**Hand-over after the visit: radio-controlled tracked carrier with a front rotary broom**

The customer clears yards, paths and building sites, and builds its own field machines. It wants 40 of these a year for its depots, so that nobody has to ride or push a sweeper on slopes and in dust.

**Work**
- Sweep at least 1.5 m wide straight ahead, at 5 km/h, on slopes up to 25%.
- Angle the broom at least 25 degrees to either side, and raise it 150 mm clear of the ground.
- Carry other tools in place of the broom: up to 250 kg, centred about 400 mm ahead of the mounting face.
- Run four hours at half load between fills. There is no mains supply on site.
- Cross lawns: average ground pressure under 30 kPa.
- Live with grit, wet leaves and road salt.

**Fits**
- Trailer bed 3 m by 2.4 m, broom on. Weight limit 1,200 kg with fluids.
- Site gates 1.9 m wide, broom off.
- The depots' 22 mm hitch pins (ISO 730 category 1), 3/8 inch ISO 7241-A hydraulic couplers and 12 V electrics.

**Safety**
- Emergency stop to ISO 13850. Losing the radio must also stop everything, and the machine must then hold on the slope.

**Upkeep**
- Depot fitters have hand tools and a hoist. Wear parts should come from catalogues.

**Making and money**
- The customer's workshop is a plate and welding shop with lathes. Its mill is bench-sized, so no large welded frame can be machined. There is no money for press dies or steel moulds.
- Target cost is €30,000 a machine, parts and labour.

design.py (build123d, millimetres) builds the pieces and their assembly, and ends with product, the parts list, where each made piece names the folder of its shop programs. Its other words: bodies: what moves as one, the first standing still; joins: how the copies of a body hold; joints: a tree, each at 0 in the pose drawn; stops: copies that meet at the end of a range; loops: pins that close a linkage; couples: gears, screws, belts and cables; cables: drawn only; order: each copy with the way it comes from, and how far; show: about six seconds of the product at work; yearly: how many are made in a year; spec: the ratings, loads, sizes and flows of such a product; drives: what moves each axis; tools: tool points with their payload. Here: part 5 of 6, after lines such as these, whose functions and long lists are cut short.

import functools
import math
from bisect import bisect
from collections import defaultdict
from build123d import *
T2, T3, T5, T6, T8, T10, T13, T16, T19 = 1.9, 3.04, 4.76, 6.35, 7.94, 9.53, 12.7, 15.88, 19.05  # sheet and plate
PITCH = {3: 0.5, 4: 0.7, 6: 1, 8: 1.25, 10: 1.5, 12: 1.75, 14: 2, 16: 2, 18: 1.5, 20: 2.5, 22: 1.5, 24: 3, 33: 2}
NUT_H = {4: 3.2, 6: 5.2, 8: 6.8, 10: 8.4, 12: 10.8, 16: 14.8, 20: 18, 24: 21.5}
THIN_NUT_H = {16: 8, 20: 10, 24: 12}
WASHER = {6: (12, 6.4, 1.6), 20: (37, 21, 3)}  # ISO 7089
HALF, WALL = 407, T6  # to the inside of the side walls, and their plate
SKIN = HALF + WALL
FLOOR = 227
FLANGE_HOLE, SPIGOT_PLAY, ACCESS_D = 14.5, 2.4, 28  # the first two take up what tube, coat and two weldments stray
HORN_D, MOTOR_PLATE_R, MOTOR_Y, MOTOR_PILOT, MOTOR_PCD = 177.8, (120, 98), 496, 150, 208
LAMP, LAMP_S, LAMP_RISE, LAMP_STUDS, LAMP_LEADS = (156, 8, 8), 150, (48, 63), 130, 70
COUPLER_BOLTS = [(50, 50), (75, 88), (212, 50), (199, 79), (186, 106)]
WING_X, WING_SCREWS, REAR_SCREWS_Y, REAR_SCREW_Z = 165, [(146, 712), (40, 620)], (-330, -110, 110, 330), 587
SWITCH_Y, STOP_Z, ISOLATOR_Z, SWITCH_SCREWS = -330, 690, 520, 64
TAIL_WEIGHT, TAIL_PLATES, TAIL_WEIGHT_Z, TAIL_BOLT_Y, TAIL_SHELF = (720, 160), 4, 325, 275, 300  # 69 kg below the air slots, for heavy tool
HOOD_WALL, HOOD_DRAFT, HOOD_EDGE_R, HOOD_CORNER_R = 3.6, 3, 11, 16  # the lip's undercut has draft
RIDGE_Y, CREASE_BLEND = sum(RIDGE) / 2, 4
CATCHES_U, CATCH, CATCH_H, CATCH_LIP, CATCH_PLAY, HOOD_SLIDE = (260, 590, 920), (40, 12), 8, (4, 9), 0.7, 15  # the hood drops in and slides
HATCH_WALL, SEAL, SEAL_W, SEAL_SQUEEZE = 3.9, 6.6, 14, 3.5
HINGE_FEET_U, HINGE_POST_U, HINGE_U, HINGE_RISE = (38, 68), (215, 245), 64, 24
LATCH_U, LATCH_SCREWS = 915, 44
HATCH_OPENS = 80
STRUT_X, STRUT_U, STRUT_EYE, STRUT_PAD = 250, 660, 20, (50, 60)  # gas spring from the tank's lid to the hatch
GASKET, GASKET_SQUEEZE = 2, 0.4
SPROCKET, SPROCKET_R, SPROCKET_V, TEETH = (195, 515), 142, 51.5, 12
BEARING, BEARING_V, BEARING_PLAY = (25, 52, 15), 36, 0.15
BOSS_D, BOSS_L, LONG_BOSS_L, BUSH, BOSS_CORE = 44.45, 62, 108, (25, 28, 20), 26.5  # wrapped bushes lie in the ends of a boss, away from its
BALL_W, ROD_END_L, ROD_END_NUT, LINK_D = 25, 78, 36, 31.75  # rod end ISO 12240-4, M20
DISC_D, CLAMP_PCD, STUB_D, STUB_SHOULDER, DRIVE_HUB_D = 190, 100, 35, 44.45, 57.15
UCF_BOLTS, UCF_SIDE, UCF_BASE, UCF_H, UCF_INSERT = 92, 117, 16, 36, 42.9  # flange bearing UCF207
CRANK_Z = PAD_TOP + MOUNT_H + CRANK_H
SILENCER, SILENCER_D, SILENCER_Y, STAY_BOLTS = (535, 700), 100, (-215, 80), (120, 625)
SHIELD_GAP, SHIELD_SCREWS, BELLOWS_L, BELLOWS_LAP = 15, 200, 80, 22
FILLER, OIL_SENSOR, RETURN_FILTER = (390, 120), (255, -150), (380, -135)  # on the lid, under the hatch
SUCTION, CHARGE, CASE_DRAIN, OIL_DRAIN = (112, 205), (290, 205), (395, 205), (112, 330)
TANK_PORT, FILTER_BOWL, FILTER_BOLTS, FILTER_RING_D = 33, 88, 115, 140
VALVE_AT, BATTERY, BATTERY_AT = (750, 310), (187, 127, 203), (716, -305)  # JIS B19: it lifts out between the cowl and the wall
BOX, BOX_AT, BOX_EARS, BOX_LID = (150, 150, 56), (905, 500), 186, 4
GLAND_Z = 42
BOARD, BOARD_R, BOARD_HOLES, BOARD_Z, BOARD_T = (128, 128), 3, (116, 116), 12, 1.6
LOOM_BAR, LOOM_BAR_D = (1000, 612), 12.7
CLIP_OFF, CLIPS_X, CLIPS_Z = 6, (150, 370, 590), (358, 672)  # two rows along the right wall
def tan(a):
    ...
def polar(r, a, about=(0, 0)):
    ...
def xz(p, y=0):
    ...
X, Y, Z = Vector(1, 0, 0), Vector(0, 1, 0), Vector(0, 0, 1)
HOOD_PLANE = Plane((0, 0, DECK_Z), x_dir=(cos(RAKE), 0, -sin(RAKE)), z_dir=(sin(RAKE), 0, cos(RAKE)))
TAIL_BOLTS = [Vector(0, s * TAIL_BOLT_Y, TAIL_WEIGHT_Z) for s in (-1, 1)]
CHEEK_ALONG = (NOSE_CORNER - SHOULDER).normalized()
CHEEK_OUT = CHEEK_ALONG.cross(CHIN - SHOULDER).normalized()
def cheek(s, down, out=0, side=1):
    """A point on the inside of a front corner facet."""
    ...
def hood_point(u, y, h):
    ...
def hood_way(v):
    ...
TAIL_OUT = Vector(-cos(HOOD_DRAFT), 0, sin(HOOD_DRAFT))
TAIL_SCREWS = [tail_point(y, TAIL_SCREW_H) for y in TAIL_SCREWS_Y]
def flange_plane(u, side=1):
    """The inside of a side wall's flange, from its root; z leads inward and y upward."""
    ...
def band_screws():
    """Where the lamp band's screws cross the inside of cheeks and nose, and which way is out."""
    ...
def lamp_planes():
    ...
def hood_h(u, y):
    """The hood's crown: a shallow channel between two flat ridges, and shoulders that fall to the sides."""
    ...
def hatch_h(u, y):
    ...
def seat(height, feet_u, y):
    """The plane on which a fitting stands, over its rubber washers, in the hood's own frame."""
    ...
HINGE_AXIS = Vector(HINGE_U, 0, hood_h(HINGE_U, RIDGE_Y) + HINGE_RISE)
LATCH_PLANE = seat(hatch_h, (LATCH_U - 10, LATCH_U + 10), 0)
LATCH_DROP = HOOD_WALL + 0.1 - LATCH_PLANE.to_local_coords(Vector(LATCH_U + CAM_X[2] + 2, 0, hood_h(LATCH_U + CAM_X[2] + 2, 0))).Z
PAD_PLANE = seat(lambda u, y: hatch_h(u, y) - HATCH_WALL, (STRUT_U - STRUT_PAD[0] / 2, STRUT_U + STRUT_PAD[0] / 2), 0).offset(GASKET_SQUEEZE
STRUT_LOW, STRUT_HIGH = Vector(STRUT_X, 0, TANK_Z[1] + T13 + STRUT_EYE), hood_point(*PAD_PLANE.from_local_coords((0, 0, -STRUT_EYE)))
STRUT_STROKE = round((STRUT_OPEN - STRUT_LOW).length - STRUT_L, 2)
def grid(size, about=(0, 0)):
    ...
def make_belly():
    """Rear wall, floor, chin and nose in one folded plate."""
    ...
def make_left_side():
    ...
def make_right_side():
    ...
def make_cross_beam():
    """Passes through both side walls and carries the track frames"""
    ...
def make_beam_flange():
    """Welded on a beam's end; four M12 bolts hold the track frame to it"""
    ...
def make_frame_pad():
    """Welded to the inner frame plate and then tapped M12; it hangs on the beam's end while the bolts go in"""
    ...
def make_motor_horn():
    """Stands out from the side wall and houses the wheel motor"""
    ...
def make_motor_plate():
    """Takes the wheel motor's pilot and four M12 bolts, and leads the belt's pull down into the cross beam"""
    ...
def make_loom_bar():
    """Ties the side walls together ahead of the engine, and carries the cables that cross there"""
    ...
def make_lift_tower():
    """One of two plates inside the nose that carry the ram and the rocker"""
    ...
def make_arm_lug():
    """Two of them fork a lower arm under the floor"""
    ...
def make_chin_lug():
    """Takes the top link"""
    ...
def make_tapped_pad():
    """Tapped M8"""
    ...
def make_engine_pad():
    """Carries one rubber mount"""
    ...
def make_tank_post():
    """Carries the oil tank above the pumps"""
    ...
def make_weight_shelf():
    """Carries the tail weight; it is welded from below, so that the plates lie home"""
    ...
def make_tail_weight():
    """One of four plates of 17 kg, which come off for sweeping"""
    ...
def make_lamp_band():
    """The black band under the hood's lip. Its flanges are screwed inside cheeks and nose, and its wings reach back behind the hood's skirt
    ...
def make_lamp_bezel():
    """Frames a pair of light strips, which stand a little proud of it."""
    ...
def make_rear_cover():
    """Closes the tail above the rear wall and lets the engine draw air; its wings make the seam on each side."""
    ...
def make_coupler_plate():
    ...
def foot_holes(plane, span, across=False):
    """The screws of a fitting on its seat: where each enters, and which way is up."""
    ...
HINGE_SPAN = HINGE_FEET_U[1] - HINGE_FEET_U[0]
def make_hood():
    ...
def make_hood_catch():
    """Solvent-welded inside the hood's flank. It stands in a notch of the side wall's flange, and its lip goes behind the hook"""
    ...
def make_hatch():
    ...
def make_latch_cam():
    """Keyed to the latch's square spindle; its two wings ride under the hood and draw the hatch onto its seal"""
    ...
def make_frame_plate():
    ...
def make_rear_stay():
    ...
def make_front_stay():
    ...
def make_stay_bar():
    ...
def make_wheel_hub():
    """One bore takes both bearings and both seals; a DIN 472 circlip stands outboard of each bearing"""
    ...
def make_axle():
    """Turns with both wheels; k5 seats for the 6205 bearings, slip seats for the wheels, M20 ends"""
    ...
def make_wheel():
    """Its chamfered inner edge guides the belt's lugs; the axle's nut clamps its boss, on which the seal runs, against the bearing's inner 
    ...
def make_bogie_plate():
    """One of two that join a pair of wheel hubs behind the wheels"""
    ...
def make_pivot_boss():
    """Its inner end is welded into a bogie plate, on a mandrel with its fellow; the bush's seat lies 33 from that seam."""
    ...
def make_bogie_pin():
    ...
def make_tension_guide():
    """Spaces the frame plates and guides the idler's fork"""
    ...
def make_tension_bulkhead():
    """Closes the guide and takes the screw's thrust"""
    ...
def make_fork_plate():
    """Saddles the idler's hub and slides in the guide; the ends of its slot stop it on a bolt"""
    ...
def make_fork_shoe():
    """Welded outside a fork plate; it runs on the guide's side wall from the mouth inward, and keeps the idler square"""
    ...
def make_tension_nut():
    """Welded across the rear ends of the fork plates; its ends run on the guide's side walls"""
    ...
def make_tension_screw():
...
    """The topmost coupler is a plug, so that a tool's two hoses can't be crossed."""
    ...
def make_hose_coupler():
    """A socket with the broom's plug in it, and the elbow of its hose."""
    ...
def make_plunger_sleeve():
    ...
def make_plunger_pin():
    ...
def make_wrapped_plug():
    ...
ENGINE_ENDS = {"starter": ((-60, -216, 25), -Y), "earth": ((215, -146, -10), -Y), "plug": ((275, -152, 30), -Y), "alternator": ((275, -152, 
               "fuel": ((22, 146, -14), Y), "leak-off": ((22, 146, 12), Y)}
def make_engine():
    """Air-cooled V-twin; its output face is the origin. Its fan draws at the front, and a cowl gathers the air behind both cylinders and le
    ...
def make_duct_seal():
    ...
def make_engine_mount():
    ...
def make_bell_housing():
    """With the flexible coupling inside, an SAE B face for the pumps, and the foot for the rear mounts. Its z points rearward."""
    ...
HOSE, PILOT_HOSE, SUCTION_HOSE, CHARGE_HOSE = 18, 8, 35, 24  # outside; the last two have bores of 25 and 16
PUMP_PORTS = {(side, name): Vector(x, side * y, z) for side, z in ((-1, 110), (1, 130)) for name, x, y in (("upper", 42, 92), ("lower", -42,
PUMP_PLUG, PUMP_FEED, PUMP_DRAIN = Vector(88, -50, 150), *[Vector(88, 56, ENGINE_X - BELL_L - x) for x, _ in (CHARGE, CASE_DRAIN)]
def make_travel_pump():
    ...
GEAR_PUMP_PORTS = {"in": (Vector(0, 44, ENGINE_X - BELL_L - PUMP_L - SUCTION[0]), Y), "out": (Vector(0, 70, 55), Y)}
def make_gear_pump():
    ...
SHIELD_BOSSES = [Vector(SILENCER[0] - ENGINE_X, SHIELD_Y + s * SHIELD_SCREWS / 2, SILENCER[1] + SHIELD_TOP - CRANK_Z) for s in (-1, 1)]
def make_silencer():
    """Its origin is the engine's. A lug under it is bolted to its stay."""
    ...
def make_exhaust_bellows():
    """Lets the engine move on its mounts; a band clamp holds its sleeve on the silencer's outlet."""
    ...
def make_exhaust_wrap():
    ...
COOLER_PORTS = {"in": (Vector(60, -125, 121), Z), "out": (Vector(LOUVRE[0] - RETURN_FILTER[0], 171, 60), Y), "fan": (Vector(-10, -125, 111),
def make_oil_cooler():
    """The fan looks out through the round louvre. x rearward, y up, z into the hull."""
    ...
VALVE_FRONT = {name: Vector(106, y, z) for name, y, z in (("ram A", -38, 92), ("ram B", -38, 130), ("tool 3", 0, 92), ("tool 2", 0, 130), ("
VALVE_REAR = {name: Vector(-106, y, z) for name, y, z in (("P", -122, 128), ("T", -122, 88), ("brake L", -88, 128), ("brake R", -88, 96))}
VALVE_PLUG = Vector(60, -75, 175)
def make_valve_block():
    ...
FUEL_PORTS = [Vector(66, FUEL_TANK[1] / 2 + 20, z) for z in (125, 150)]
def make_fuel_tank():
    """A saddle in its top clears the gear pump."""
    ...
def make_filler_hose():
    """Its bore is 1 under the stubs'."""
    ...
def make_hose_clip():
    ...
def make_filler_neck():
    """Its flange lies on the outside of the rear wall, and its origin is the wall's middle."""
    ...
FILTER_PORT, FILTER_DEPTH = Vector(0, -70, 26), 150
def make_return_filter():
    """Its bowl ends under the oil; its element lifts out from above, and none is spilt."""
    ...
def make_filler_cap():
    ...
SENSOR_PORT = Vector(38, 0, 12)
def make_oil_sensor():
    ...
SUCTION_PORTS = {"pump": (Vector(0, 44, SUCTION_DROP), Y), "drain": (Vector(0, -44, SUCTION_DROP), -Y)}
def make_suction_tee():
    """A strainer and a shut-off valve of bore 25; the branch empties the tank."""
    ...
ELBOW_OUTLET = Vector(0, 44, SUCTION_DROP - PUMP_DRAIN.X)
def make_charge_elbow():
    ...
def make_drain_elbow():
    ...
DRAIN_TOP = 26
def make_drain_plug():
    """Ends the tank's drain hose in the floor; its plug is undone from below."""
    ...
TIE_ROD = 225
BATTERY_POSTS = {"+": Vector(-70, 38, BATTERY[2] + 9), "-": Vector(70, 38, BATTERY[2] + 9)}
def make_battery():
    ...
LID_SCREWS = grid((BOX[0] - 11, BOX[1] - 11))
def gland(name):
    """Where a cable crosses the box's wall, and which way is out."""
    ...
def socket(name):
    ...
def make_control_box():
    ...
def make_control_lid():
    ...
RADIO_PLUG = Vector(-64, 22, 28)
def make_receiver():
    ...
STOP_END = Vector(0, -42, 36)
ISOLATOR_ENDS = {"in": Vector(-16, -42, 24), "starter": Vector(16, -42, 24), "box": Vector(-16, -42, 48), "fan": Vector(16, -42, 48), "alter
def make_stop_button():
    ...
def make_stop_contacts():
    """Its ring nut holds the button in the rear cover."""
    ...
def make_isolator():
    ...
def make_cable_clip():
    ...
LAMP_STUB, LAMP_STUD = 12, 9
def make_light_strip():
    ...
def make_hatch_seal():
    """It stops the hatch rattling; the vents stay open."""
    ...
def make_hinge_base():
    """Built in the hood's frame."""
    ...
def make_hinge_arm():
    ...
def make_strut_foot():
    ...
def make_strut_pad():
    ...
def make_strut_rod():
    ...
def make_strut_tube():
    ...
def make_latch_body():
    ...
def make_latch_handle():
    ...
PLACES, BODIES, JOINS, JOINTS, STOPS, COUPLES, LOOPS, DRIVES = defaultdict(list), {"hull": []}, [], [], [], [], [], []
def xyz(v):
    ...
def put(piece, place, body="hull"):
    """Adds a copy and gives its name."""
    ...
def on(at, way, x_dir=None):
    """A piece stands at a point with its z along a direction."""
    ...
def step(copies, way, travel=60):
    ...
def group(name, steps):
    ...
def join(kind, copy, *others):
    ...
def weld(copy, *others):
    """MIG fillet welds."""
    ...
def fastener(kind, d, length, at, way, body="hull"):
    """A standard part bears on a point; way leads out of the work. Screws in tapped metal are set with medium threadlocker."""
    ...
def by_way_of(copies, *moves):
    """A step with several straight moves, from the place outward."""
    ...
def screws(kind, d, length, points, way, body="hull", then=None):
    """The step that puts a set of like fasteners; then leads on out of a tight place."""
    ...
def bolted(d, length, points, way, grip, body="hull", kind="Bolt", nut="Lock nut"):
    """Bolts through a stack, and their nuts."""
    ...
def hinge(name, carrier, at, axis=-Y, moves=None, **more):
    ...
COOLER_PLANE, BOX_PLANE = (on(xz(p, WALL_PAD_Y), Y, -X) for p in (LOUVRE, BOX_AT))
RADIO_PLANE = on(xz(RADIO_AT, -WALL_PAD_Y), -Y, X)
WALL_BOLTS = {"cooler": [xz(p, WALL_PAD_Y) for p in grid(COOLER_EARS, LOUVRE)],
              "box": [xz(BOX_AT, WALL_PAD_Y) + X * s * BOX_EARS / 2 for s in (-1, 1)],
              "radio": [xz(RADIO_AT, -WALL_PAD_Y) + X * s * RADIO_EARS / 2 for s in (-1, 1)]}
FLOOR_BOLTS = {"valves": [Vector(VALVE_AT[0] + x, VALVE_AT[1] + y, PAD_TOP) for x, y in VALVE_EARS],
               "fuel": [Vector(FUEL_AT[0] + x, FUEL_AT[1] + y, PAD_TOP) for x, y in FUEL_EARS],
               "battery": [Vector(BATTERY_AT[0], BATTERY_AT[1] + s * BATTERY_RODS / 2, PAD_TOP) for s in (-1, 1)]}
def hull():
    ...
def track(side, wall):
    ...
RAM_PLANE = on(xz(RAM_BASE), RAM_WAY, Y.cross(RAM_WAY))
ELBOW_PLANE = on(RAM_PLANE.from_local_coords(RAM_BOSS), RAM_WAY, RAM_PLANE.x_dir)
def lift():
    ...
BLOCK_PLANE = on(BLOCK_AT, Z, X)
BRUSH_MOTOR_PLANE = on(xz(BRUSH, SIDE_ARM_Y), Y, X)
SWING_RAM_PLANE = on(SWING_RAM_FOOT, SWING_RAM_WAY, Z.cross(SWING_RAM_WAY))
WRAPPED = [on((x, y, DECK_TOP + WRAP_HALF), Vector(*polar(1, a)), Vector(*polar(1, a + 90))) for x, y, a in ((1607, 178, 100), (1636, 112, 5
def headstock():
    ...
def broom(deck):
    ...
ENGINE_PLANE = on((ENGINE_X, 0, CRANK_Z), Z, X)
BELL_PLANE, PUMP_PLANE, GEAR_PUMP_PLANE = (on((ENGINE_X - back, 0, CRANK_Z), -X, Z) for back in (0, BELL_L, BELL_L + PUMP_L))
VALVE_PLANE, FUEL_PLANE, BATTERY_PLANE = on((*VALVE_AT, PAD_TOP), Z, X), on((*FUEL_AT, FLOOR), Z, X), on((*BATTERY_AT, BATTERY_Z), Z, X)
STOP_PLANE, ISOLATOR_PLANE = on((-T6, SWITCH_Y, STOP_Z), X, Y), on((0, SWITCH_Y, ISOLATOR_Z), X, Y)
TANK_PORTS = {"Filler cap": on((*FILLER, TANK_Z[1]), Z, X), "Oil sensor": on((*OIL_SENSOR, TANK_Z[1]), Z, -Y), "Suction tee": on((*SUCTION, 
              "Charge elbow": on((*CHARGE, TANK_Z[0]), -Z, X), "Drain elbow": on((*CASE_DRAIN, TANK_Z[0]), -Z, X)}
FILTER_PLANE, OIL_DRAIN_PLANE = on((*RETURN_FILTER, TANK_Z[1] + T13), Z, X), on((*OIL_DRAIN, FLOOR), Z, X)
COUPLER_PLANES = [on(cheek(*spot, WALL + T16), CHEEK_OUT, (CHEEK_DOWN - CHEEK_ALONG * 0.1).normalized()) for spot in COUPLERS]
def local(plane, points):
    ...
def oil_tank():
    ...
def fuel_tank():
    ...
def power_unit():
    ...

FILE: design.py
def tailpipe():
    at = Pos(SILENCER[0], PIPE_START_Y, SILENCER[1])
    pipe = put("Tailpipe", at)
    bellows = weld(put("Exhaust bellows", on((SILENCER[0], SILENCER_Y[1], SILENCER[1]), Y)), pipe)
    join("clamp", bellows, "Silencer-1")
    hangers = [weld(put("Pipe hanger", on(bolt, Z, Y)), pipe) for bolt in HANGER_BOLTS]
    return [group("tailpipe", [step(pipe, Z), step(bellows, -Y), step(hangers, Z), {"put": [put("Exhaust wrap", at)], "in_place": "wound"}]),
            by_way_of(["@tailpipe"], Y * (BELLOWS_LAP + 6), Z * 250), screws("Bolt", 8, 16, [bolt + Z * T5 for bolt in HANGER_BOLTS], Z),
            step(put("Heat shield", Pos(SILENCER[0], 0, SILENCER[1])), Z, 150), screws("Screw", 6, 12, local(ENGINE_PLANE, [at + Z * T2 for at in SHIELD_BOSSES]), Z)]


def inside():
    clamp_z = BATTERY_Z + BATTERY[2]
    return [by_way_of([put("Drain plug", OIL_DRAIN_PLANE)], Z * 20, -X * 30, Z * 550), *fuel_tank(), step(put("Isolator", ISOLATOR_PLANE), X, 45),
            screws("Screw", 6, 20, local(ISOLATOR_PLANE, [(s * SWITCH_SCREWS / 2, 0, -T6) for s in (-1, 1)]), -X),
            step(put("Valve block", VALVE_PLANE), Z, 550), screws("Bolt", 8, 20, [at + Z * 8 for at in FLOOR_BOLTS["valves"]], Z),
            step(put("Battery", BATTERY_PLANE), Z, 550), step([put("Tie rod", Pos(at + Z * (TIE_ROD - 11))) for at in FLOOR_BOLTS["battery"]], Z, 30),
            step(put("Battery clamp", Pos(*BATTERY_AT, clamp_z)), Z, 30), screws("Lock nut", 8, 0, [Vector(at.X, at.Y, clamp_z + T6) for at in FLOOR_BOLTS["battery"]], Z),
            step(put("Oil cooler", COOLER_PLANE), Z, 400), screws("Bolt", 8, 16, [at + Y * 5 for at in WALL_BOLTS["cooler"]], Y),
            by_way_of([put("Receiver", RADIO_PLANE)], -Y * 60, -X * 60, Z * 300),
            screws("Bolt", 8, 12, [at - Y * 3 for at in WALL_BOLTS["radio"]], -Y, then=[-Y * 120, -X * 40, Z * 300]),
            group("control box", [step(put("Control box", BOX_PLANE), Y), step(put("Control board", BOX_PLANE.offset(BOARD_Z)), Y),
                                  screws("Screw", 3, 8, local(BOX_PLANE, [(*p, BOARD_Z + BOARD_T) for p in grid(BOARD_HOLES)]), Y),
                                  step(put("Control lid", BOX_PLANE.offset(BOX[2])), Y),
                                  screws("Screw", 4, 12, local(BOX_PLANE, [(*p, BOX[2] + BOX_LID) for p in LID_SCREWS]), Y)]),
            by_way_of(["@control box"], Y * 60, Z * 30, -X * 50, Z * 400),
            screws("Bolt", 8, 12, [at + Y * 3 for at in WALL_BOLTS["box"]], Y, then=[Y * 120, -X * 30, Z * 400]),
            *power_unit(), *oil_tank(), *tailpipe(),
            step(put("Coupler plate", on(cheek(0, 0, WALL), CHEEK_OUT, CHEEK_ALONG)), CHEEK_OUT, 40),
            *bolted(8, 30, [cheek(*spot) for spot in COUPLER_BOLTS], -CHEEK_OUT, WALL + T16, nut="Dome nut"),
            *[step(put(name, plane), CHEEK_OUT, 45) for name, plane in zip(("Spare plug", "Spare coupler", "Hose coupler", "Hose coupler"), COUPLER_PLANES)]]


# ---------------------------------------------------------------- covers
def fitting_screws(plane, span, wall, body, across=False):
    """Two screws from inside, with a rubber washer on each side of the shell; gives the steps before and after the fitting."""
    up, squeezed = hood_way(plane.z_dir), GASKET - GASKET_SQUEEZE
    points = [hood_point(*at) for at, _ in foot_holes(plane, span, across)]
    washers = lambda drop: [put("Rubber washer", on(at - up * drop, up), body) for at in points]
    before = [step(washers(squeezed), up, 10)]
    return before, [step(washers(squeezed + wall + GASKET), -up, 10), screws("Screw", 6, 14, [at - up * (2 * squeezed + wall) for at in points], -up, body)]


def covers():
    sheet, (right, _, left, _) = put("Lamp band", Location()), lamp_planes()
    bezels = [put("Lamp bezel", right), put("Lamp bezel", on(left.origin + left.z_dir * T5, -left.z_dir, left.x_dir))]
    band = [step(sheet, Z), *[step(weld(bezel, sheet), plane.z_dir) for bezel, plane in zip(bezels, (right, left))]]
    for plane in lamp_planes():
        band += [step(put("Light strip", plane), plane.z_dir, 20), screws("Lock nut", 4, 0, [plane.from_local_coords((s * LAMP_STUDS / 2, 0, -T2)) for s in (-1, 1)], -plane.z_dir)]
    steps = [group("lamp band", band), step("@lamp band", Z, 150)]
    for at, way in band_screws():
        steps += bolted(6, 16, [at + way * WALL], way, WALL + T2, kind="Screw")
    cover, tail_out = put("Rear cover", Location()), hood_way(TAIL_OUT)
    nuts = [fastener("Clinch nut", 6, 0, hood_point(*at), -tail_out) for at in TAIL_SCREWS]
    for nut in nuts:
        join("press", nut, cover)
    steps += [group("rear cover", [step(cover, Z), step(nuts, -tail_out, 10), step(put("Stop button", STOP_PLANE), -X, 30), step(put("Stop contacts", STOP_PLANE), X, 20)]),
              step("@rear cover", -X, 200), screws("Screw", 6, 10, [Vector(-T6 - T2, y, REAR_SCREW_Z) for y in REAR_SCREWS_Y], -X),
              *[screws("Screw", 6, 10, [xz(p, s * (SKIN + T2)) for p in WING_SCREWS], Y * s) for s in (-1, 1)]]
    up, in_hood = HOOD_PLANE.z_dir, lambda place: HOOD_PLANE.location * place
    hood, seal, hatch = put("Hood", HOOD_PLANE), put("Hatch seal", HOOD_PLANE), put("Hatch", HOOD_PLANE, "hatch")
    join("glue", seal, hood)
    lid, pairs, first, last = [step(hatch, up)], [], [], []
    for y in (-RIDGE_Y, RIDGE_Y):
        pairs.append([put("Hinge base", in_hood(Pos(0, y, 0))), put("Hinge arm", in_hood(Pos(0, y, 0)), "hatch")])
        for plane, wall, body in ((seat(hood_h, HINGE_FEET_U, y), HOOD_WALL, "hull"), (seat(hatch_h, HINGE_POST_U, y), HATCH_WALL, "hatch")):
            before, after = fitting_screws(plane, HINGE_SPAN, wall, body)
            if body == "hatch":
                lid += before + [step(pairs[-1], hood_way(plane.z_dir))] + after
            else:
                first, last = first + before, last + after
    latch_up, latch_at = hood_way(LATCH_PLANE.z_dir), lambda z: hood_point(*LATCH_PLANE.from_local_coords((0, 0, z)))
    latch = [put("Latch body", in_hood(LATCH_PLANE.location), "hatch"), put("Latch handle", in_hood(LATCH_PLANE.location), "latch")]
    before, after = fitting_screws(LATCH_PLANE, LATCH_SCREWS, HATCH_WALL, "hatch", True)
    lid += before + [step(latch, latch_up)] + after
    cam = [step(put("Latch cam", in_hood(LATCH_PLANE.offset(-LATCH_DROP - T3).location), "latch"), -latch_up, 20),
           screws("Washer", 6, 0, [latch_at(-LATCH_DROP - T3)], -latch_up, "latch"), screws("Bolt", 6, 12, [latch_at(-LATCH_DROP - T3 - WASHER[6][2])], -latch_up, "latch")]
    # A gas spring of 150 N pushes the hatch open with 25 N m against 2 of its weight, and stops it at full stroke. Its pad is bonded to the hatch.
    strut_way = (STRUT_HIGH - STRUT_LOW).normalized()
    strut_plane = on(STRUT_LOW, strut_way, Y.cross(strut_way))
    strut = [put("Strut foot", Pos(STRUT_LOW - Z * STRUT_EYE)), put("Strut rod", strut_plane, "strut rod"), put("Strut tube", strut_plane, "strut"),
             put("Strut pad", in_hood(PAD_PLANE.location), "hatch")]
    join("glue", strut[3], hatch)
    steps.append(step(strut, Z, 100))
    hinge("hatch", "hull", hood_point(*HINGE_AXIS), range=[0, HATCH_OPENS], after={"latch": 90}, holds_by=strut[1:3])
    hinge("latch", "hatch", latch_at(0), latch_up, holds_by=latch)
    hinge("strut rod", "hull", STRUT_LOW)
    JOINTS.append({"name": "strut", "type": "slide", "on": "strut rod", "moves": "strut", "at": xyz(STRUT_HIGH), "axis": xyz(strut_way), "range": [0, STRUT_STROKE],
                   "after": {"latch": 90}, "holds_by": strut[1:3]})
    LOOPS.append({"between": ["strut", "hatch"], "at": xyz(STRUT_HIGH), "axis": xyz(Y)})
    for joint, end in (("hatch", HATCH_OPENS), ("strut", STRUT_STROKE)):
        STOPS.extend([{"joint": joint, "at": 0, "between": [hatch, seal]}, {"joint": joint, "at": end, "between": strut[1:3]}])
    for plane in (flange_plane(u, s) for s in (-1, 1) for u in CATCHES_U):
        catch = put("Hood catch", plane.location * Pos(0, CATCH_H))
        join("glue", catch, hood)  # ABS solvent cement, in a jig
        first.append(step(catch, plane.z_dir, 20))
    points = [hood_point(*at) + tail_out * (T2 + HOOD_WALL + 0.09) for at in TAIL_SCREWS]
    return steps + [group("hood", [step(hood, up), step(seal, up), *first, group("hatch", lid), step("@hatch", up, 100), *last, *cam]),
                    by_way_of(["@hood"], -HOOD_PLANE.x_dir * HOOD_SLIDE, up * 300),
                    screws("Washer", 6, 0, points, tail_out), screws("Screw", 6, 14, [at + tail_out * WASHER[6][2] for at in points], tail_out)]


def tail_weight():
    plates = [put("Tail weight", on((-T6 - k * T19, 0, TAIL_WEIGHT_Z), -X, Y)) for k in range(TAIL_PLATES)]
    return [*[step(plate, -X, 150) for plate in plates], screws("Bolt", 8, 100, [at - X * (T6 + TAIL_PLATES * T19) for at in TAIL_BOLTS], -X)]


ORDER, WALLS = hull()
ORDER += track(-1, WALLS[-1]) + track(1, WALLS[1]) + lift() + inside() + covers()
HITCHING, UPPER_DECK = headstock()
ORDER += HITCHING + broom(UPPER_DECK) + tail_weight()


def copies(piece, shape):
    return [place * shape for place in PLACES[piece]]


# ================================================================ hoses and cables; those inside the hull
# Hydraulics: two closed loops join the travel pumps and the wheel motors (32 L/min, 160 bar). The gear pump feeds the valve block
# (30 L/min, 180 bar), which works the brakes, the ram and the four couplers, and returns through cooler and filter to the tank.
# The gear pump draws through a 25 mm bore (1.1 m/s) and the charge pump through its own of 16 (0.8 m/s); its oil flushes the pump's case and goes back by the drain.
# Air: the engine's fan draws 0.35 m3/s through the bay and blows it out by cowl and duct, so that the bay stays within 10 K of the outside.
# Electrics, one rail: 12 V from the 40 Ah battery and the engine's 30 A alternator, through the isolator.
#   starter                  200 A peak   isolator -> 25 mm2; return by the engine's earth lead
#   alternator               30 A         6 mm2 -> 40 A fuse on the isolator's battery side: switching off stops the engine and never unloads the alternator
#   cooler fan               7 A          isolator's 10 A fuse -> the cooler's thermal switch; return to the battery
#   control board            13 A at most isolator's 20 A fuse -> gland "supply", with its return to the battery. It makes 5 V, 0.3 A for its chips, fused 2 A.
#   travel pumps, 4 coils    1.2 A each   low-side drivers behind the stop relays, fused 5 A, cable "pumps"
#   valves, 7 coils          1.2 A each   low-side drivers behind the stop relays, cable "valves": brake release, raise, lower, float fused 5 A; brush, spare A, B fused 5 A
#   start relay, fuel valve  1 A each     low-side drivers behind the stop relays, fused 4 A, cable "engine", which also brings oil pressure and speed
#   light strips             1 A          one low-side driver, fused 2 A, cables "lamp R" and "lamp L"
#   track pickups, oil sensor             5 V inputs, cables "pickup R", "pickup L" and "oil"
#   receiver                 0.3 A        supply fused 2 A, CAN and its two stop contacts, cable "radio"
#   stop button              0.1 A        two channels, cable "stop": each has a contact of the button, one of the receiver and the coil of one of two relays
#                                         in series, and the processor watches both channels and both relays. When either opens, the pumps swing
#                                         to neutral, the valves close, the spring brakes come on and the engine stops
CABLES = []
BATTERY_LEAD, WIRE = 10, 4


def cable(d, finish, spots):
    CABLES.append({"d": d, "finish": finish, "through": [[body, xyz(at), xyz(way.normalized())] for body, at, way in spots]})


def port(plane, at, way, lead):
    """A fitting, and the first corner of the line that leaves it."""
    start = plane.from_local_coords(tuple(at))
    return [start, start + (plane.from_local_coords(tuple(way)) - plane.origin) * lead]


def route(d, start, corners, end, finish="black rubber", first="hull", last="hull"):
    """A line in straight runs and bends of 3.3 diameters' radius."""
    points = [*start, *map(Vector, corners), *end[::-1]]
    points = [p for k, p in enumerate(points) if not k or (p - points[k - 1]).length > 0.01]
    spots = [(first, points[0], points[1] - points[0])]
    for a, b, c in zip(points, points[1:], points[2:]):
        setback = 3.3 * d * tan((b - a).get_angle(c - b) / 2)
        for way in ((b - a).normalized(), (c - b).normalized())[:2 * (setback > 1)]:
            at = b + way * (setback if way.dot(c - b) > (c - b).length - 1e-6 else -setback)
            if (at - spots[-1][1]).length > 4 and (at - points[-1]).length > 4:
                spots.append((first if len(spots) < 3 else last, at, way))
    cable(d, finish, spots + [(last, points[-1], points[-1] - points[-2])])


def hanging(start, points, end, d=HOSE):
    """A hose that loops freely through (body, x, y, z) between two fittings (body, port)."""
    ats = [start[1][0], *[Vector(p[1:]) for p in points], end[1][0]]
    ways = [start[1][1] - start[1][0], *[(b - a).normalized() + (c - b).normalized() for a, b, c in zip(ats, ats[1:], ats[2:])], end[1][0] - end[1][1]]
    cable(d, "#2b2b2b rubber", zip([start[0], *[p[0] for p in points], end[0]], ats, ways))


def motor_port(side, name, lead):
    x, y, _ = MOTOR_PORTS[name]
    return port(on(xz(SPROCKET, side * MOTOR_Y), Y * side, -X * side), (x, y, -MOTOR_REAR - 20), -Z, lead)


def box_port(name, lead, aside=0):
    """From the board's socket up and out through its gland."""
    at, way = gland(name)
    return [*port(BOX_PLANE, socket(name) + Y * aside, Z, GLAND_Z - BOARD_Z - BOARD_T), BOX_PLANE.from_local_coords(at + way * lead + Y * aside)]


def engine_port(name, lead):
    return port(ENGINE_PLANE, *ENGINE_ENDS[name], lead)


def tank_port(name, at, way, lead):
    return port(TANK_PORTS[name].offset(TANK_BOSS_H), at, way, lead)


def hoses():
    for side, far, near in ((-1, "A", "B"), (1, "B", "A")):
        upper = port(PUMP_PLANE, PUMP_PORTS[side, "upper"], Z, 0)
        route(HOSE, upper, [], motor_port(side, far, 194))
        route(HOSE, port(PUMP_PLANE, PUMP_PORTS[side, "lower"], Z, 60), [], motor_port(side, near, 70))
    route(SUCTION_HOSE, tank_port("Suction tee", *SUCTION_PORTS["pump"], 0), [], port(GEAR_PUMP_PLANE, *GEAR_PUMP_PORTS["in"], 0))
    route(14, tank_port("Suction tee", *SUCTION_PORTS["drain"], 0), [(*OIL_DRAIN, CRANK_Z)], port(OIL_DRAIN_PLANE, (0, 0, DRAIN_TOP), Z, 0))
    route(CHARGE_HOSE, tank_port("Charge elbow", ELBOW_OUTLET, Y, 0), [], port(PUMP_PLANE, PUMP_FEED, Y, 0))
    route(12, port(PUMP_PLANE, PUMP_DRAIN, Y, 0), [], tank_port("Drain elbow", ELBOW_OUTLET, Y, 0))
    route(HOSE, port(GEAR_PUMP_PLANE, *GEAR_PUMP_PORTS["out"], 80), [(235, 188, 415), (300, 188, 368)], port(VALVE_PLANE, VALVE_REAR["P"], -X, 90))
    route(HOSE, port(VALVE_PLANE, VALVE_REAR["T"], -X, 231), [(413, -130, 328)], port(COOLER_PLANE, *COOLER_PORTS["in"], 55))
    route(HOSE, port(COOLER_PLANE, *COOLER_PORTS["out"], 0), [(RETURN_FILTER[0], -334.3, 810.7)], port(FILTER_PLANE, FILTER_PORT, -Y, 0))
    route(PILOT_HOSE, port(VALVE_PLANE, VALVE_REAR["brake L"], -X, 200), [(335, 237, 512), (200, 237, 512)], motor_port(1, "brake", 45))
    route(PILOT_HOSE, port(VALVE_PLANE, VALVE_REAR["brake R"], -X, 45), [(520, 222, 250), (335, 222, 250), (335, -228, 250), (335, -228, 545)], motor_port(-1, "brake", 58))
    for at, name in zip(FUEL_PORTS, ("fuel", "leak-off")):
        route(PILOT_HOSE, port(FUEL_PLANE, at, Y, 50), [(480, 305, FLOOR + at.Z)], engine_port(name, 159))
    route(14, port(RAM_PLANE, RAM_PORT, Y, 45), [(1130, 125, 590), (1020, 150, 470)], port(VALVE_PLANE, VALVE_FRONT["ram B"], X, 60), first="ram")
    route(14, port(ELBOW_PLANE, ELBOW_PORT, -Z, 45), [(1130, 150, 555), (1030, 175, 420)], port(VALVE_PLANE, VALVE_FRONT["ram A"], X, 70), first="ram")
    for k, (plane, lead, out) in enumerate(zip(COUPLER_PLANES, (50, 60, 55, 60), (70, 110, 75, 115))):
        route(16, port(plane, (0, 0, -COUPLER_TAIL), -Z, lead), [], port(VALVE_PLANE, VALVE_FRONT[f"tool {k}"], X, out))
    # to the broom, with slack for lift and swing
    elbow = lambda k: ("hull", port(COUPLER_PLANES[k], (COUPLING_DROP, 0, COUPLING_OUT), X, 1))
    top_port = lambda k: ("broom", port(BLOCK_PLANE, BLOCK_TOP_PORTS[k], Z, 1))
    hanging(elbow(3), [("hull", 1278, 414, 296), ("headstock", 1360, 345, 315), ("headstock", 1425, 215, 415), ("headstock", 1480, 2, 428), ("headstock", 1520, -172, 422),
                       ("headstock", 1600, -228, 378), ("headstock", 1678, -140, 352), ("headstock", 1722, 62, 416), ("broom", 1785, 192, 545), ("broom", 1832, 290, 632)], top_port(0))
    hanging(elbow(2), [("hull", 1245, 445, 280), ("headstock", 1390, 385, 295), ("headstock", 1460, 255, 436), ("headstock", 1485, 30, 458), ("headstock", 1530, -115, 485),
                       ("headstock", 1625, -135, 465), ("headstock", 1662, -10, 425), ("headstock", 1695, 130, 425), ("broom", 1785, 285, 580), ("broom", 1830, 400, 638)], top_port(1))
    for k, (x, z) in enumerate(((1766, 340), (1792, 352))):
        start = port(BLOCK_PLANE, BLOCK_LOW_PORTS[k], -Z, 66)
        route(HOSE, start, [(x, start[0].Y + 130, z), (x, 1030, z - 40), (1980, 1045, 240 + 40 * k)],
              port(BRUSH_MOTOR_PLANE, BRUSH_MOTOR_PORTS[1 - k], -X, 70), first="broom", last="broom")
    # The swing ram's two hoses lie on the deck with their ends wrapped; for angling they are plugged into the two spare couplers.
    ram_port = lambda k: ("swing ram", port(SWING_RAM_PLANE, SWING_RAM_PORTS[k], Y, 1))
    wrapped = lambda k: ("headstock", port(WRAPPED[k], (0, 0, 0), -Z, 1))
    hanging(ram_port(0), [("broom", 1779, 226, 375), ("headstock", 1735, 75, 350), ("headstock", 1655, -70, 398), ("headstock", 1582, -165, 445), ("headstock", 1505, -105, 452),
                          ("headstock", 1523, -7, 412), ("headstock", 1585, 85, 358)], wrapped(0), 16)
    hanging(ram_port(1), [("broom", 1762, 214, 345), ("headstock", 1706, 84, 338), ("headstock", 1640, -55, 372), ("headstock", 1587, -151, 400), ("headstock", 1525, -115, 408),
                          ("headstock", 1528, -25, 380), ("headstock", 1584, 40, 356)], wrapped(1), 16)


def wiring():
    red = "red rubber"
    post = lambda pole, way, lead: port(BATTERY_PLANE, BATTERY_POSTS[pole] + way * (9 if way == Z else 13), way, lead)
    isolator = lambda name, lead: port(ISOLATOR_PLANE, ISOLATOR_ENDS[name], -Y, lead)
    fan = lambda off: port(COOLER_PLANE, COOLER_PORTS["fan"][0] + X * off, Z, 18)
    route(BATTERY_LEAD, post("+", -X, 50), [(583, -280, 318), (490, -346, 318)], isolator("in", 160), red)
    route(BATTERY_LEAD, isolator("starter", 140), [(470, -314, 338), (520, -262, 385)], engine_port("starter", 46), red)
    route(BATTERY_LEAD, post("-", Y, 30), [], engine_port("earth", 40))
    clipped = lambda row, x, beside=0: (x, CLIP_OFF - HALF + beside, CLIPS_Z[row])
    barred = lambda a, y: xz(polar(LOOM_BAR_D / 2 + 3.6, a, LOOM_BAR), y)
    route(WIRE, isolator("box", 120), [clipped(0, 110), clipped(0, 672), (672, -400, 476), (745, -375, 476)], box_port("supply", 40, -WIRE / 2), red)
    route(WIRE, post("-", -Y, 30), [(778, -335, 484)], box_port("supply", 42, WIRE / 2))
    route(WIRE, isolator("fan", 120), [(360, -305, 358), (481, -265, 358)], fan(2), red)
    route(6, isolator("alternator", 100), [(120, -290, 356), (380, -290, 356), (440, -290, 300), (560, -200, 290), (740, -200, 290), (855, -215, 340)], engine_port("alternator", 73), red)
    route(WIRE, fan(-2), [(520, -232, 410), (600, -208, 410), (740, -208, 420), (745, -240, 442)], post("-", -X, 16))
    route(6, box_port("engine", 45), [(785, -260, 529)], engine_port("plug", 45))
    route(7, box_port("radio", 44), [barred(180, -230), barred(180, 220), (830, 290, 600)], port(RADIO_PLANE, RADIO_PLUG, -X, 41))
    route(5, box_port("oil", 62), [clipped(1, 660, 12), clipped(1, 300, 12), (255, -330, 740)], tank_port("Oil sensor", SENSOR_PORT, X, 80))
    route(6, box_port("stop", 44), [clipped(1, 680), clipped(1, 110), (75, -385, 610)], port(STOP_PLANE, STOP_END, -Y, 38))
    route(7, box_port("pumps", 65), [(867, -160, 360), (448, -160, 360), (448, -178, 420), (448, -178, 528)], port(PUMP_PLANE, PUMP_PLUG, -Y, 128))
    route(5, box_port("pickup R", 95), [(891, -152, 330), (462, -152, 330), (462, -205, 370), (462, -205, 556), (160, -205, 556)], motor_port(-1, "pickup", 35))
    route(5, box_port("pickup L", 107), [(932, -300, 318), (932, 148, 318), (600, 148, 330), (455, 160, 400), (455, 160, 556), (230, 160, 556)], motor_port(1, "pickup", 35))
    route(7, box_port("valves", 85), [(941, 185, 340), (875, 185, 415)], port(VALVE_PLANE, VALVE_PLUG, -Y, 50))
    stub = lambda plane, s, lead: port(plane, (s * LAMP_LEADS / 2, 0, -LAMP_STUB), -Z, lead)
    planes = lamp_planes()
    route(5, box_port("lamp R", 60), [], stub(planes[0], -1, 50))
    route(5, box_port("lamp L", 50), [(1030, -290, 590), barred(0, -230), barred(0, 220)], stub(planes[2], -1, 50))
    for lower, upper in (planes[:2], planes[2:]):
        route(WIRE, stub(lower, 1, 20), [], stub(upper, -1, 20))


hoses()
wiring()


if __name__ == "__main__":
    assembly = Compound(children=[
        *copies("Belly", make_belly()),  # Belly
        *copies("Lift tower", make_lift_tower()),  # Lift tower
        *copies("Arm lug", make_arm_lug()),  # Arm lug
        *copies("Chin lug", make_chin_lug()),  # Chin lug
        *copies("Pin keeper", make_pin_keeper()),  # Pin keeper
        *copies("Tapped pad", make_tapped_pad()),  # Tapped pad
        *copies("Engine pad", make_engine_pad()),  # Engine pad
        *copies("Battery tray", make_battery_tray()),  # Battery tray
        *copies("Tank post", make_tank_post()),  # Tank post
        *copies("Weight shelf", make_weight_shelf()),  # Weight shelf
        *copies("Right side", make_right_side()),  # Right side
        *copies("Left side", make_left_side()),  # Left side
        *copies("Cable clip", make_cable_clip()),  # Cable clip
        *copies("Loom bar", make_loom_bar()),  # Loom bar
        *copies("Cross beam", make_cross_beam()),  # Cross beam
        *copies("Motor horn", make_motor_horn()),  # Motor horn
        *copies("Motor plate", make_motor_plate()),  # Motor plate
        *copies("Beam flange", make_beam_flange()),  # Beam flange
        *copies("Blanking plug", make_blanking_plug()),  # Blanking plug
        *copies("Wheel motor", make_wheel_motor()),  # Wheel motor
        *copies("Wheel motor hub", make_wheel_motor_hub()),  # Wheel motor hub
        *copies("Sprocket disc", make_sprocket_disc()),  # Sprocket disc
        *copies("Frame plate", make_frame_plate()),  # Frame plate
        *copies("Wheel hub", make_wheel_hub()),  # Wheel hub
        *copies("Stay bar", make_stay_bar()),  # Stay bar
        *copies("Tension guide", make_tension_guide()),  # Tension guide
        *copies("Tension bulkhead", make_tension_bulkhead()),  # Tension bulkhead
        *copies("Frame pad", make_frame_pad()),  # Frame pad
        *copies("Axle", make_axle()),  # Axle
        *copies("Bearing outer ring", make_race(BEARING[1], 34.2)),  # Bearing outer ring
        *copies("Bearing inner ring", make_race(33.6, BEARING[0])),  # Bearing inner ring
        *copies("Circlip", make_circlip()),  # Circlip
        *copies("Shaft seal", make_shaft_seal()),  # Shaft seal
        *copies("Wheel", make_wheel()),  # Wheel
        *copies("Fork plate", make_fork_plate()),  # Fork plate
        *copies("Fork shoe", make_fork_shoe()),  # Fork shoe
        *copies("Tension nut", make_tension_nut()),  # Tension nut
        *copies("Tension screw", make_tension_screw()),  # Tension screw
        *copies("Bogie plate", make_bogie_plate()),  # Bogie plate
        *copies("Pivot boss", make_pivot_boss()),  # Pivot boss
        *copies("Bush", make_ring(BUSH[1] + 0.055, BUSH[0] + 0.04, BUSH[2])),  # Bush
        *copies("Bogie pin", make_bogie_pin()),  # Bogie pin
        *copies("Rear stay", make_rear_stay()),  # Rear stay
        *copies("Front stay", make_front_stay()),  # Front stay
        *copies("Track belt", make_track_belt()),  # Track belt
        *copies("Lift plate", make_lift_plate()),  # Lift plate
        *copies("Rocker lug", make_rocker_lug()),  # Rocker lug
        *copies("Rocker web", make_rocker_web()),  # Rocker web
        *copies("Clevis bridge", make_clevis_bridge()),  # Clevis bridge
        *copies("Clevis cheek", make_clevis_cheek()),  # Clevis cheek

        *copies("Arm root", make_arm_root()),  # Arm root
        *copies("Arm crank", make_arm_crank()),  # Arm crank
        *copies("Arm boss", make_arm_boss()),  # Arm boss
        *copies("Arm ear", make_arm_ear()),  # Arm ear
        *copies("Long boss", make_long_boss()),  # Long boss
        *copies("Cross bar", make_cross_bar()),  # Cross bar
        *copies("Ram barrel", make_ram_barrel()),  # Ram barrel
        *copies("Ram rod", make_ram_rod()),  # Ram rod
        *copies("Ram elbow", make_ram_elbow()),  # Ram elbow
        *copies("Lower arm", make_lower_arm()),  # Lower arm
        *copies("Arm gusset", make_arm_gusset()),  # Arm gusset
        *copies("Lift rod", make_lift_rod()),  # Lift rod
        *copies("Rod end", make_rod_end()),  # Rod end
        *copies("Rod end ball", make_rod_end_ball()),  # Rod end ball
        *copies("Top link", make_top_link()),  # Top link
        *copies("Long pin", make_long_pin()),  # Long pin
        *copies("Pivot pin", make_pivot_pin()),  # Pivot pin
        *copies("Link pin", make_link_pin()),  # Link pin
        *copies("Stop button", make_stop_button()),  # Stop button
        *copies("Stop contacts", make_stop_contacts()),  # Stop contacts
        *copies("Isolator", make_isolator()),  # Isolator
        *copies("Valve block", make_valve_block()),  # Valve block
        *copies("Fuel tank", make_fuel_tank()),  # Fuel tank
        *copies("Filler hose", make_filler_hose()),  # Filler hose
        *copies("Hose clip", make_hose_clip()),  # Hose clip
        *copies("Filler neck", make_filler_neck()),  # Filler neck
        *copies("Drain plug", make_drain_plug()),  # Drain plug
        *copies("Battery", make_battery()),  # Battery
        *copies("Tie rod", make_tie_rod()),  # Tie rod
        *copies("Battery clamp", make_battery_clamp()),  # Battery clamp
        *copies("Oil cooler", make_oil_cooler()),  # Oil cooler
        *copies("Receiver", make_receiver()),  # Receiver
        *copies("Control box", make_control_box()),  # Control box
        *copies("Control board", make_control_board()),  # Control board
        *copies("Control lid", make_control_lid()),  # Control lid
        *copies("Engine", make_engine()),  # Engine
        *copies("Duct seal", make_duct_seal()),  # Duct seal
        *copies("Air duct", make_air_duct()),  # Air duct
        *copies("Duct end", make_duct_end()),  # Duct end
        *copies("Duct lid", make_duct_lid()),  # Duct lid
        *copies("Engine mount", make_engine_mount()),  # Engine mount
        *copies("Bell housing", make_bell_housing()),  # Bell housing
        *copies("Travel pump", make_travel_pump()),  # Travel pump
        *copies("Gear pump", make_gear_pump()),  # Gear pump
        *copies("Tank tub", make_tank_tub()),  # Tank tub
        *copies("Tank end", make_tank_end()),  # Tank end
        *copies("Tank lid", make_tank_lid()),  # Tank lid
        *copies("Tank rail", make_tank_rail()),  # Tank rail
        *copies("Tank boss", make_tank_boss()),  # Tank boss
        *copies("Filter ring", make_filter_ring()),  # Filter ring
        *copies("Filler cap", make_filler_cap()),  # Filler cap
        *copies("Oil sensor", make_oil_sensor()),  # Oil sensor
        *copies("Suction tee", make_suction_tee()),  # Suction tee
        *copies("Charge elbow", make_charge_elbow()),  # Charge elbow
        *copies("Drain elbow", make_drain_elbow()),  # Drain elbow
        *copies("Return filter", make_return_filter()),  # Return filter
        *copies("Silencer", make_silencer()),  # Silencer
        *copies("Silencer stay", make_silencer_stay()),  # Silencer stay
        *copies("Exhaust bellows", make_exhaust_bellows()),  # Exhaust bellows
        *copies("Pipe hanger", make_pipe_hanger()),  # Pipe hanger
        *copies("Tailpipe", make_tailpipe()),  # Tailpipe
        *copies("Exhaust wrap", make_exhaust_wrap()),  # Exhaust wrap
        *copies("Heat shield", make_heat_shield()),  # Heat shield
        *copies("Coupler plate", make_coupler_plate()),  # Coupler plate
        *copies("Spare plug", make_spare_plug()),  # Spare plug
        *copies("Spare coupler", make_spare_coupler()),  # Spare coupler
        *copies("Hose coupler", make_hose_coupler()),  # Hose coupler
        *copies("Lamp band", make_lamp_band()),  # Lamp band
        *copies("Lamp bezel", make_lamp_bezel()),  # Lamp bezel
        *copies("Light strip", make_light_strip()),  # Light strip
        *copies("Rear cover", make_rear_cover()),  # Rear cover
        *copies("Hood", make_hood()),  # Hood
        *copies("Hood catch", make_hood_catch()),  # Hood catch
        *copies("Hatch seal", make_hatch_seal()),  # Hatch seal
        *copies("Hatch", make_hatch()),  # Hatch
        *copies("Hinge base", make_hinge_base()),  # Hinge base
        *copies("Hinge arm", make_hinge_arm()),  # Hinge arm
        *copies("Rubber washer", make_ring(16, 6.4, GASKET)),  # Rubber washer
        *copies("Latch body", make_latch_body()),  # Latch body
        *copies("Latch handle", make_latch_handle()),  # Latch handle
        *copies("Latch cam", make_latch_cam()),  # Latch cam
        *copies("Strut foot", make_strut_foot()),  # Strut foot
        *copies("Strut rod", make_strut_rod()),  # Strut rod
        *copies("Strut tube", make_strut_tube()),  # Strut tube
        *copies("Strut pad", make_strut_pad()),  # Strut pad
        *copies("Head plate", make_head_plate()),  # Head plate
        *copies("Swing deck", make_swing_deck()),  # Swing deck
        *copies("Deck web", make_deck_web()),  # Deck web
        *copies("Deck gusset", make_deck_gusset()),  # Deck gusset
        *copies("Pin flag", make_pin_flag()),  # Pin flag
        *copies("Head cheek", make_head_cheek()),  # Head cheek
        *copies("Cheek gusset", make_cheek_gusset()),  # Cheek gusset
        *copies("Deck pin", make_deck_pin()),  # Deck pin
        *copies("King boss", make_king_boss()),  # King boss
        *copies("Hitch boss", make_hitch_boss()),  # Hitch boss
        *copies("Head lug", make_head_lug()),  # Head lug
        *copies("Hitch pin", make_hitch_pin()),  # Hitch pin
        *copies("Linch pin", make_linch_pin()),  # Linch pin
        *copies("Linch ring", make_linch_ring()),  # Linch ring
        *copies("Broom beam", make_broom_beam()),  # Broom beam
        *copies("Tongue plate", make_tongue_plate()),  # Tongue plate
        *copies("Tongue web", make_tongue_web()),  # Tongue web
        *copies("Right arm", make_right_arm()),  # Right arm
        *copies("Arm doubler", make_arm_doubler()),  # Arm doubler
        *copies("Hood strap", make_hood_strap()),  # Hood strap
        *copies("Left arm", make_left_arm()),  # Left arm
        *copies("Block stand", make_block_stand()),  # Block stand
        *copies("Ram lug", make_ram_lug()),  # Ram lug
        *copies("Castor bracket", make_castor_bracket()),  # Castor bracket
        *copies("Castor stem", make_castor_stem()),  # Castor stem
        *copies("Castor fork", make_castor_fork()),  # Castor fork
        *copies("Castor wheel", make_castor_wheel()),  # Castor wheel
        *copies("Leg socket", make_leg_socket()),  # Leg socket
        *copies("Parking leg", make_parking_leg()),  # Parking leg
        *copies("Leg foot", make_leg_foot()),  # Leg foot
        *copies("Swing barrel", make_swing_barrel()),  # Swing barrel
        *copies("Swing rod", make_swing_rod()),  # Swing rod
        *copies("Relief block", make_relief_block()),  # Relief block
        *copies("Brush core", make_brush_core()),  # Brush core
        *copies("Drive bar", make_drive_bar()),  # Drive bar
        *copies("Drive disc", make_drive_disc()),  # Drive disc
        *copies("Drive hub", make_drive_hub()),  # Drive hub
        *copies("Core plug", make_core_plug()),  # Core plug
        *copies("Brush stub", make_brush_stub()),  # Brush stub
        *copies("Bristle ring", make_bristle_ring()),  # Bristle ring
        *copies("Clamp disc", make_clamp_disc()),  # Clamp disc
        *copies("Brush motor", make_brush_motor()),  # Brush motor
        *copies("Brush motor shaft", make_brush_motor_shaft()),  # Brush motor shaft
        *copies("Brush bearing insert", make_ring(47, STUB_D, UCF_INSERT)),  # Brush bearing insert
        *copies("Brush bearing", make_brush_bearing()),  # Brush bearing
        *copies("Cover spacer", make_cover_spacer()),  # Cover spacer
        *copies("Bearing cover", make_bearing_cover()),  # Bearing cover
        *copies("Stub cap", make_stub_cap()),  # Stub cap
        *copies("Broom hood", make_broom_hood()),  # Broom hood
        *copies("Hood end", make_hood_end()),  # Hood end
        *copies("Hood shelf", make_hood_shelf()),  # Hood shelf
        *copies("Hood cleat", make_hood_cleat()),  # Hood cleat
        *copies("Plunger sleeve", make_plunger_sleeve()),  # Plunger sleeve
        *copies("Plunger pin", make_plunger_pin()),  # Plunger pin
        *copies("Wrapped plug", make_wrapped_plug()),  # Wrapped plug
        *copies("Tail weight", make_tail_weight()),  # Tail weight
        *copies("Bolt M10x20", make_bolt(10, 20)),  # Bolt M10x20
        *copies("Bolt M10x25", make_bolt(10, 25)),  # Bolt M10x25
        *copies("Bolt M10x30", make_bolt(10, 30)),  # Bolt M10x30
        *copies("Bolt M10x35", make_bolt(10, 35)),  # Bolt M10x35
        *copies("Bolt M10x40", make_bolt(10, 40)),  # Bolt M10x40
        *copies("Bolt M12x120", make_bolt(12, 120)),  # Bolt M12x120
        *copies("Bolt M12x25", make_bolt(12, 25)),  # Bolt M12x25
        *copies("Bolt M12x30", make_bolt(12, 30)),  # Bolt M12x30
        *copies("Bolt M12x60", make_bolt(12, 60)),  # Bolt M12x60
        *copies("Bolt M14x120", make_bolt(14, 120)),  # Bolt M14x120
        *copies("Bolt M6x12", make_bolt(6, 12)),  # Bolt M6x12
        *copies("Bolt M8x10", make_bolt(8, 10)),  # Bolt M8x10
        *copies("Bolt M8x12", make_bolt(8, 12)),  # Bolt M8x12
        *copies("Bolt M8x16", make_bolt(8, 16)),  # Bolt M8x16
        *copies("Bolt M8x20", make_bolt(8, 20)),  # Bolt M8x20
        *copies("Bolt M8x30", make_bolt(8, 30)),  # Bolt M8x30
        *copies("Bolt M8x50", make_bolt(8, 50)),  # Bolt M8x50
        *copies("Bolt M8x100", make_bolt(8, 100)),  # Bolt M8x100
        *copies("Clinch nut M6", make_clinch_nut()),  # Clinch nut M6
        *copies("Dome nut M8", make_nut(8, 6.4, 9.6, dome=True)),  # Dome nut M8
        *copies("Lock nut M10", make_nut(10, NUT_H[10], 3)),  # Lock nut M10
        *copies("Lock nut M12", make_nut(12, NUT_H[12], 3.6)),  # Lock nut M12
        *copies("Lock nut M16", make_nut(16, NUT_H[16], 4.8)),  # Lock nut M16
        *copies("Lock nut M20", make_nut(20, NUT_H[20], 6)),  # Lock nut M20
        *copies("Lock nut M4", make_nut(4, NUT_H[4], 1.8)),  # Lock nut M4
        *copies("Lock nut M6", make_nut(6, NUT_H[6], 1.8)),  # Lock nut M6
        *copies("Lock nut M8", make_nut(8, NUT_H[8], 2.4)),  # Lock nut M8
        *copies("Nut M16", make_nut(16, NUT_H[16])),  # Nut M16
        *copies("Nut M24", make_nut(24, NUT_H[24])),  # Nut M24
        *copies("Screw M10x25", make_screw(10, 25)),  # Screw M10x25
        *copies("Screw M3x8", make_screw(3, 8)),  # Screw M3x8
        *copies("Screw M4x12", make_screw(4, 12)),  # Screw M4x12
        *copies("Screw M6x10", make_screw(6, 10)),  # Screw M6x10
        *copies("Screw M6x12", make_screw(6, 12)),  # Screw M6x12
        *copies("Screw M6x14", make_screw(6, 14)),  # Screw M6x14
        *copies("Screw M6x16", make_screw(6, 16)),  # Screw M6x16
        *copies("Screw M6x20", make_screw(6, 20)),  # Screw M6x20
        *copies("Thin nut M16", make_nut(16, THIN_NUT_H[16])),  # Thin nut M16
        *copies("Thin nut M20", make_nut(20, THIN_NUT_H[20])),  # Thin nut M20
        *copies("Thin nut M24", make_nut(24, THIN_NUT_H[24])),  # Thin nut M24
        *copies("Washer M20", make_ring(*WASHER[20])),  # Washer M20
        *copies("Washer M6", make_ring(*WASHER[6])),  # Washer M6
    ])

# ================================================================ the product
S235, S355, ALLOY, ABS = "mild steel S235", "structural steel S355", "alloy steel 42CrMo4", "ABS"
BLACK, ORANGE, RED, GREY, ZINC = "#141416 paint", "#f26a0c paint", "#5e0f1c paint", "#35322f paint", "zinc steel"
MADE = [
    (S235, BLACK, "Belly, Left side, Right side, Lamp band, Lamp bezel, Rear cover, Broom hood, Hood strap, Hood shelf, Hood cleat, "
                  "Tank tub, Tank end, Tank lid, Tank rail, Tank boss, Filter ring, Battery tray, Battery clamp, Air duct, Duct end, Duct lid, Silencer stay, Weight shelf, Tail weight"),
    (S355, BLACK, "Cross beam, Beam flange, Motor horn, Motor plate, Loom bar, Lift tower, Arm lug, Chin lug, Tapped pad, Engine pad, Tank post, Coupler plate, "
                  "Top link, Head plate, Head cheek, Cheek gusset, Head lug, Swing deck, Deck web, Tongue plate, Tongue web, King boss, Broom beam, Block stand, "
                  "Pin keeper, Deck gusset, Ram lug, Castor bracket, Leg socket, Parking leg, Leg foot, "
                  "Brush core, Drive bar, Drive disc, Core plug, Clamp disc, Brush stub, Drive hub"),
    (S355, ORANGE, "Frame plate, Frame pad, Tension guide, Tension bulkhead, Lift plate, Long boss, Rocker lug, Rocker web, Lift rod, Clevis bridge, Clevis cheek, "
                   "Arm root, Arm boss, Arm crank, Arm gusset, Lower arm, Hitch boss, Arm ear"),
    (S355, GREY, "Rear stay, Front stay, Stay bar, Wheel hub, Bogie plate, Pivot boss, Fork plate, Fork shoe, Tension nut"),
    ("ductile iron", GREY, "Sprocket disc, Wheel"),
    (S235, RED, "Left arm, Right arm, Arm doubler, Hood end"),
    (S235, ZINC, "Bearing cover, Cover spacer, Stub cap, Latch cam, Pin flag"),
    (ALLOY, ZINC, "Axle, Bogie pin, Pivot pin, Long pin, Link pin, Deck pin, Tension screw"),
    (ALLOY, ORANGE, "Cross bar"),
    (ABS, ORANGE, "Hood"),
    (ABS, "#101012 plastic", "Hatch, Hood catch"),
    ("stainless steel 304", "stainless steel", "Tailpipe, Pipe hanger, Heat shield"),
    ("FR4", "green", "Control board"),
]


def thread(d, start, way, length, male=False):
    return {"male": male, "d": d, "pitch": PITCH[d], "from": xyz(Vector(start)), "to": xyz(Vector(start) + way * length)}


def bought(name, finish, grams, material="steel", threads=(), **more):
    return {"bought": name, "finish": finish, "material": material, "grams": grams, **({"threads": list(threads)} if threads else {}), **more}


WHEEL_MOTOR = "orbital hydraulic wheel motor 315 cm3 200 bar with spring brake, drain check valves and Hall pickup"
WHEEL_BEARING = "sealed deep groove ball bearing 6205-2RS C3"
BRUSH_MOTOR = "orbital hydraulic motor 160 cm3 SAE A, 25 mm keyed shaft"
RAM = "double-acting hydraulic cylinder 50/25 x 100, 180 bar"
SWING_RAM = "double-acting hydraulic cylinder 40/20 x 75, 180 bar, with lock valve"
CASTOR_NAME = "heavy swivel castor 160 x 50, solid rubber, 350 kg, with threaded stem M24 x 100"
ROD_END, UCF = "rod end ISO 12240-4 M20", "flange bearing unit UCF207 with set screws"
LINCH = "linch pin with spring ring DIN 11023 6 x 32"
HINGE, LATCH = "hatch hinge with long arm", "T-handle quarter-turn latch with detent"
STRUT = "gas spring 8/18, 150 N, stroke 250, with screw-in foot and bonding pad"
BOX_NAME = "die-cast enclosure IP67 150 x 150 x 60 with glands"
PORT = [thread(TANK_PORT, (0, 0, 0), -Z, TANK_BOSS_H - 1, True)]
BOUGHT = {
    "Bearing outer ring": bought(WHEEL_BEARING, "steel", 85, "bearing steel 100Cr6"),
    "Bearing inner ring": bought(WHEEL_BEARING, "steel", 45, "bearing steel 100Cr6"),
    "Shaft seal": bought("radial shaft seal with dust lip DIN 3760 AS 32 x 52 x 7", "black rubber", 16, "rubber NBR"),
    "Blanking plug": bought(f"blanking grommet for a {ACCESS_D} mm hole", "black rubber", 4, "rubber EPDM"),
    "Tie rod": bought(f"threaded rod DIN 976 M8, {TIE_ROD} long", ZINC, 66, threads=[thread(8, (0, 0, 0), -Z, TIE_ROD, True)]),
    "Circlip": bought("internal circlip DIN 472 52 x 2", "blackened steel", 9, "spring steel", flexible=True),
    "Bush": bought("wrapped bronze bush, self-lubricating, ISO 3547 25 x 28 x 20", "bronze", 21, "phosphor bronze"),
    "Rubber washer": bought("EPDM sealing washer 6.4 x 16 x 2", "black rubber", 0.4, "rubber EPDM"),
    "Hitch pin": bought("hitch pin with ring, ISO 730 category 1, 22 x 60", ZINC, 290),
    "Linch pin": bought(LINCH, ZINC, 18),
    "Linch ring": bought(LINCH, ZINC, 4, "spring steel", flexible=True),
    "Rod end": bought(ROD_END, ZINC, 260, threads=[thread(20, (0, 0, -31), -Z, ROD_END_L - 31, True)]),
    "Rod end ball": bought(ROD_END, "chrome", 90),
    "Track belt": bought("corded rubber track belt 320 x 79 x 40 with drive lugs", "#2a2826 rubber", 34000, "rubber NR"),
    "Wheel motor": bought(WHEEL_MOTOR, GREY, 22000, "cast iron"),
    "Wheel motor hub": bought(WHEEL_MOTOR, GREY, 5500, threads=[thread(14, (*p, MOTOR_OUT), -Z, 18) for p in HUB_HOLES]),
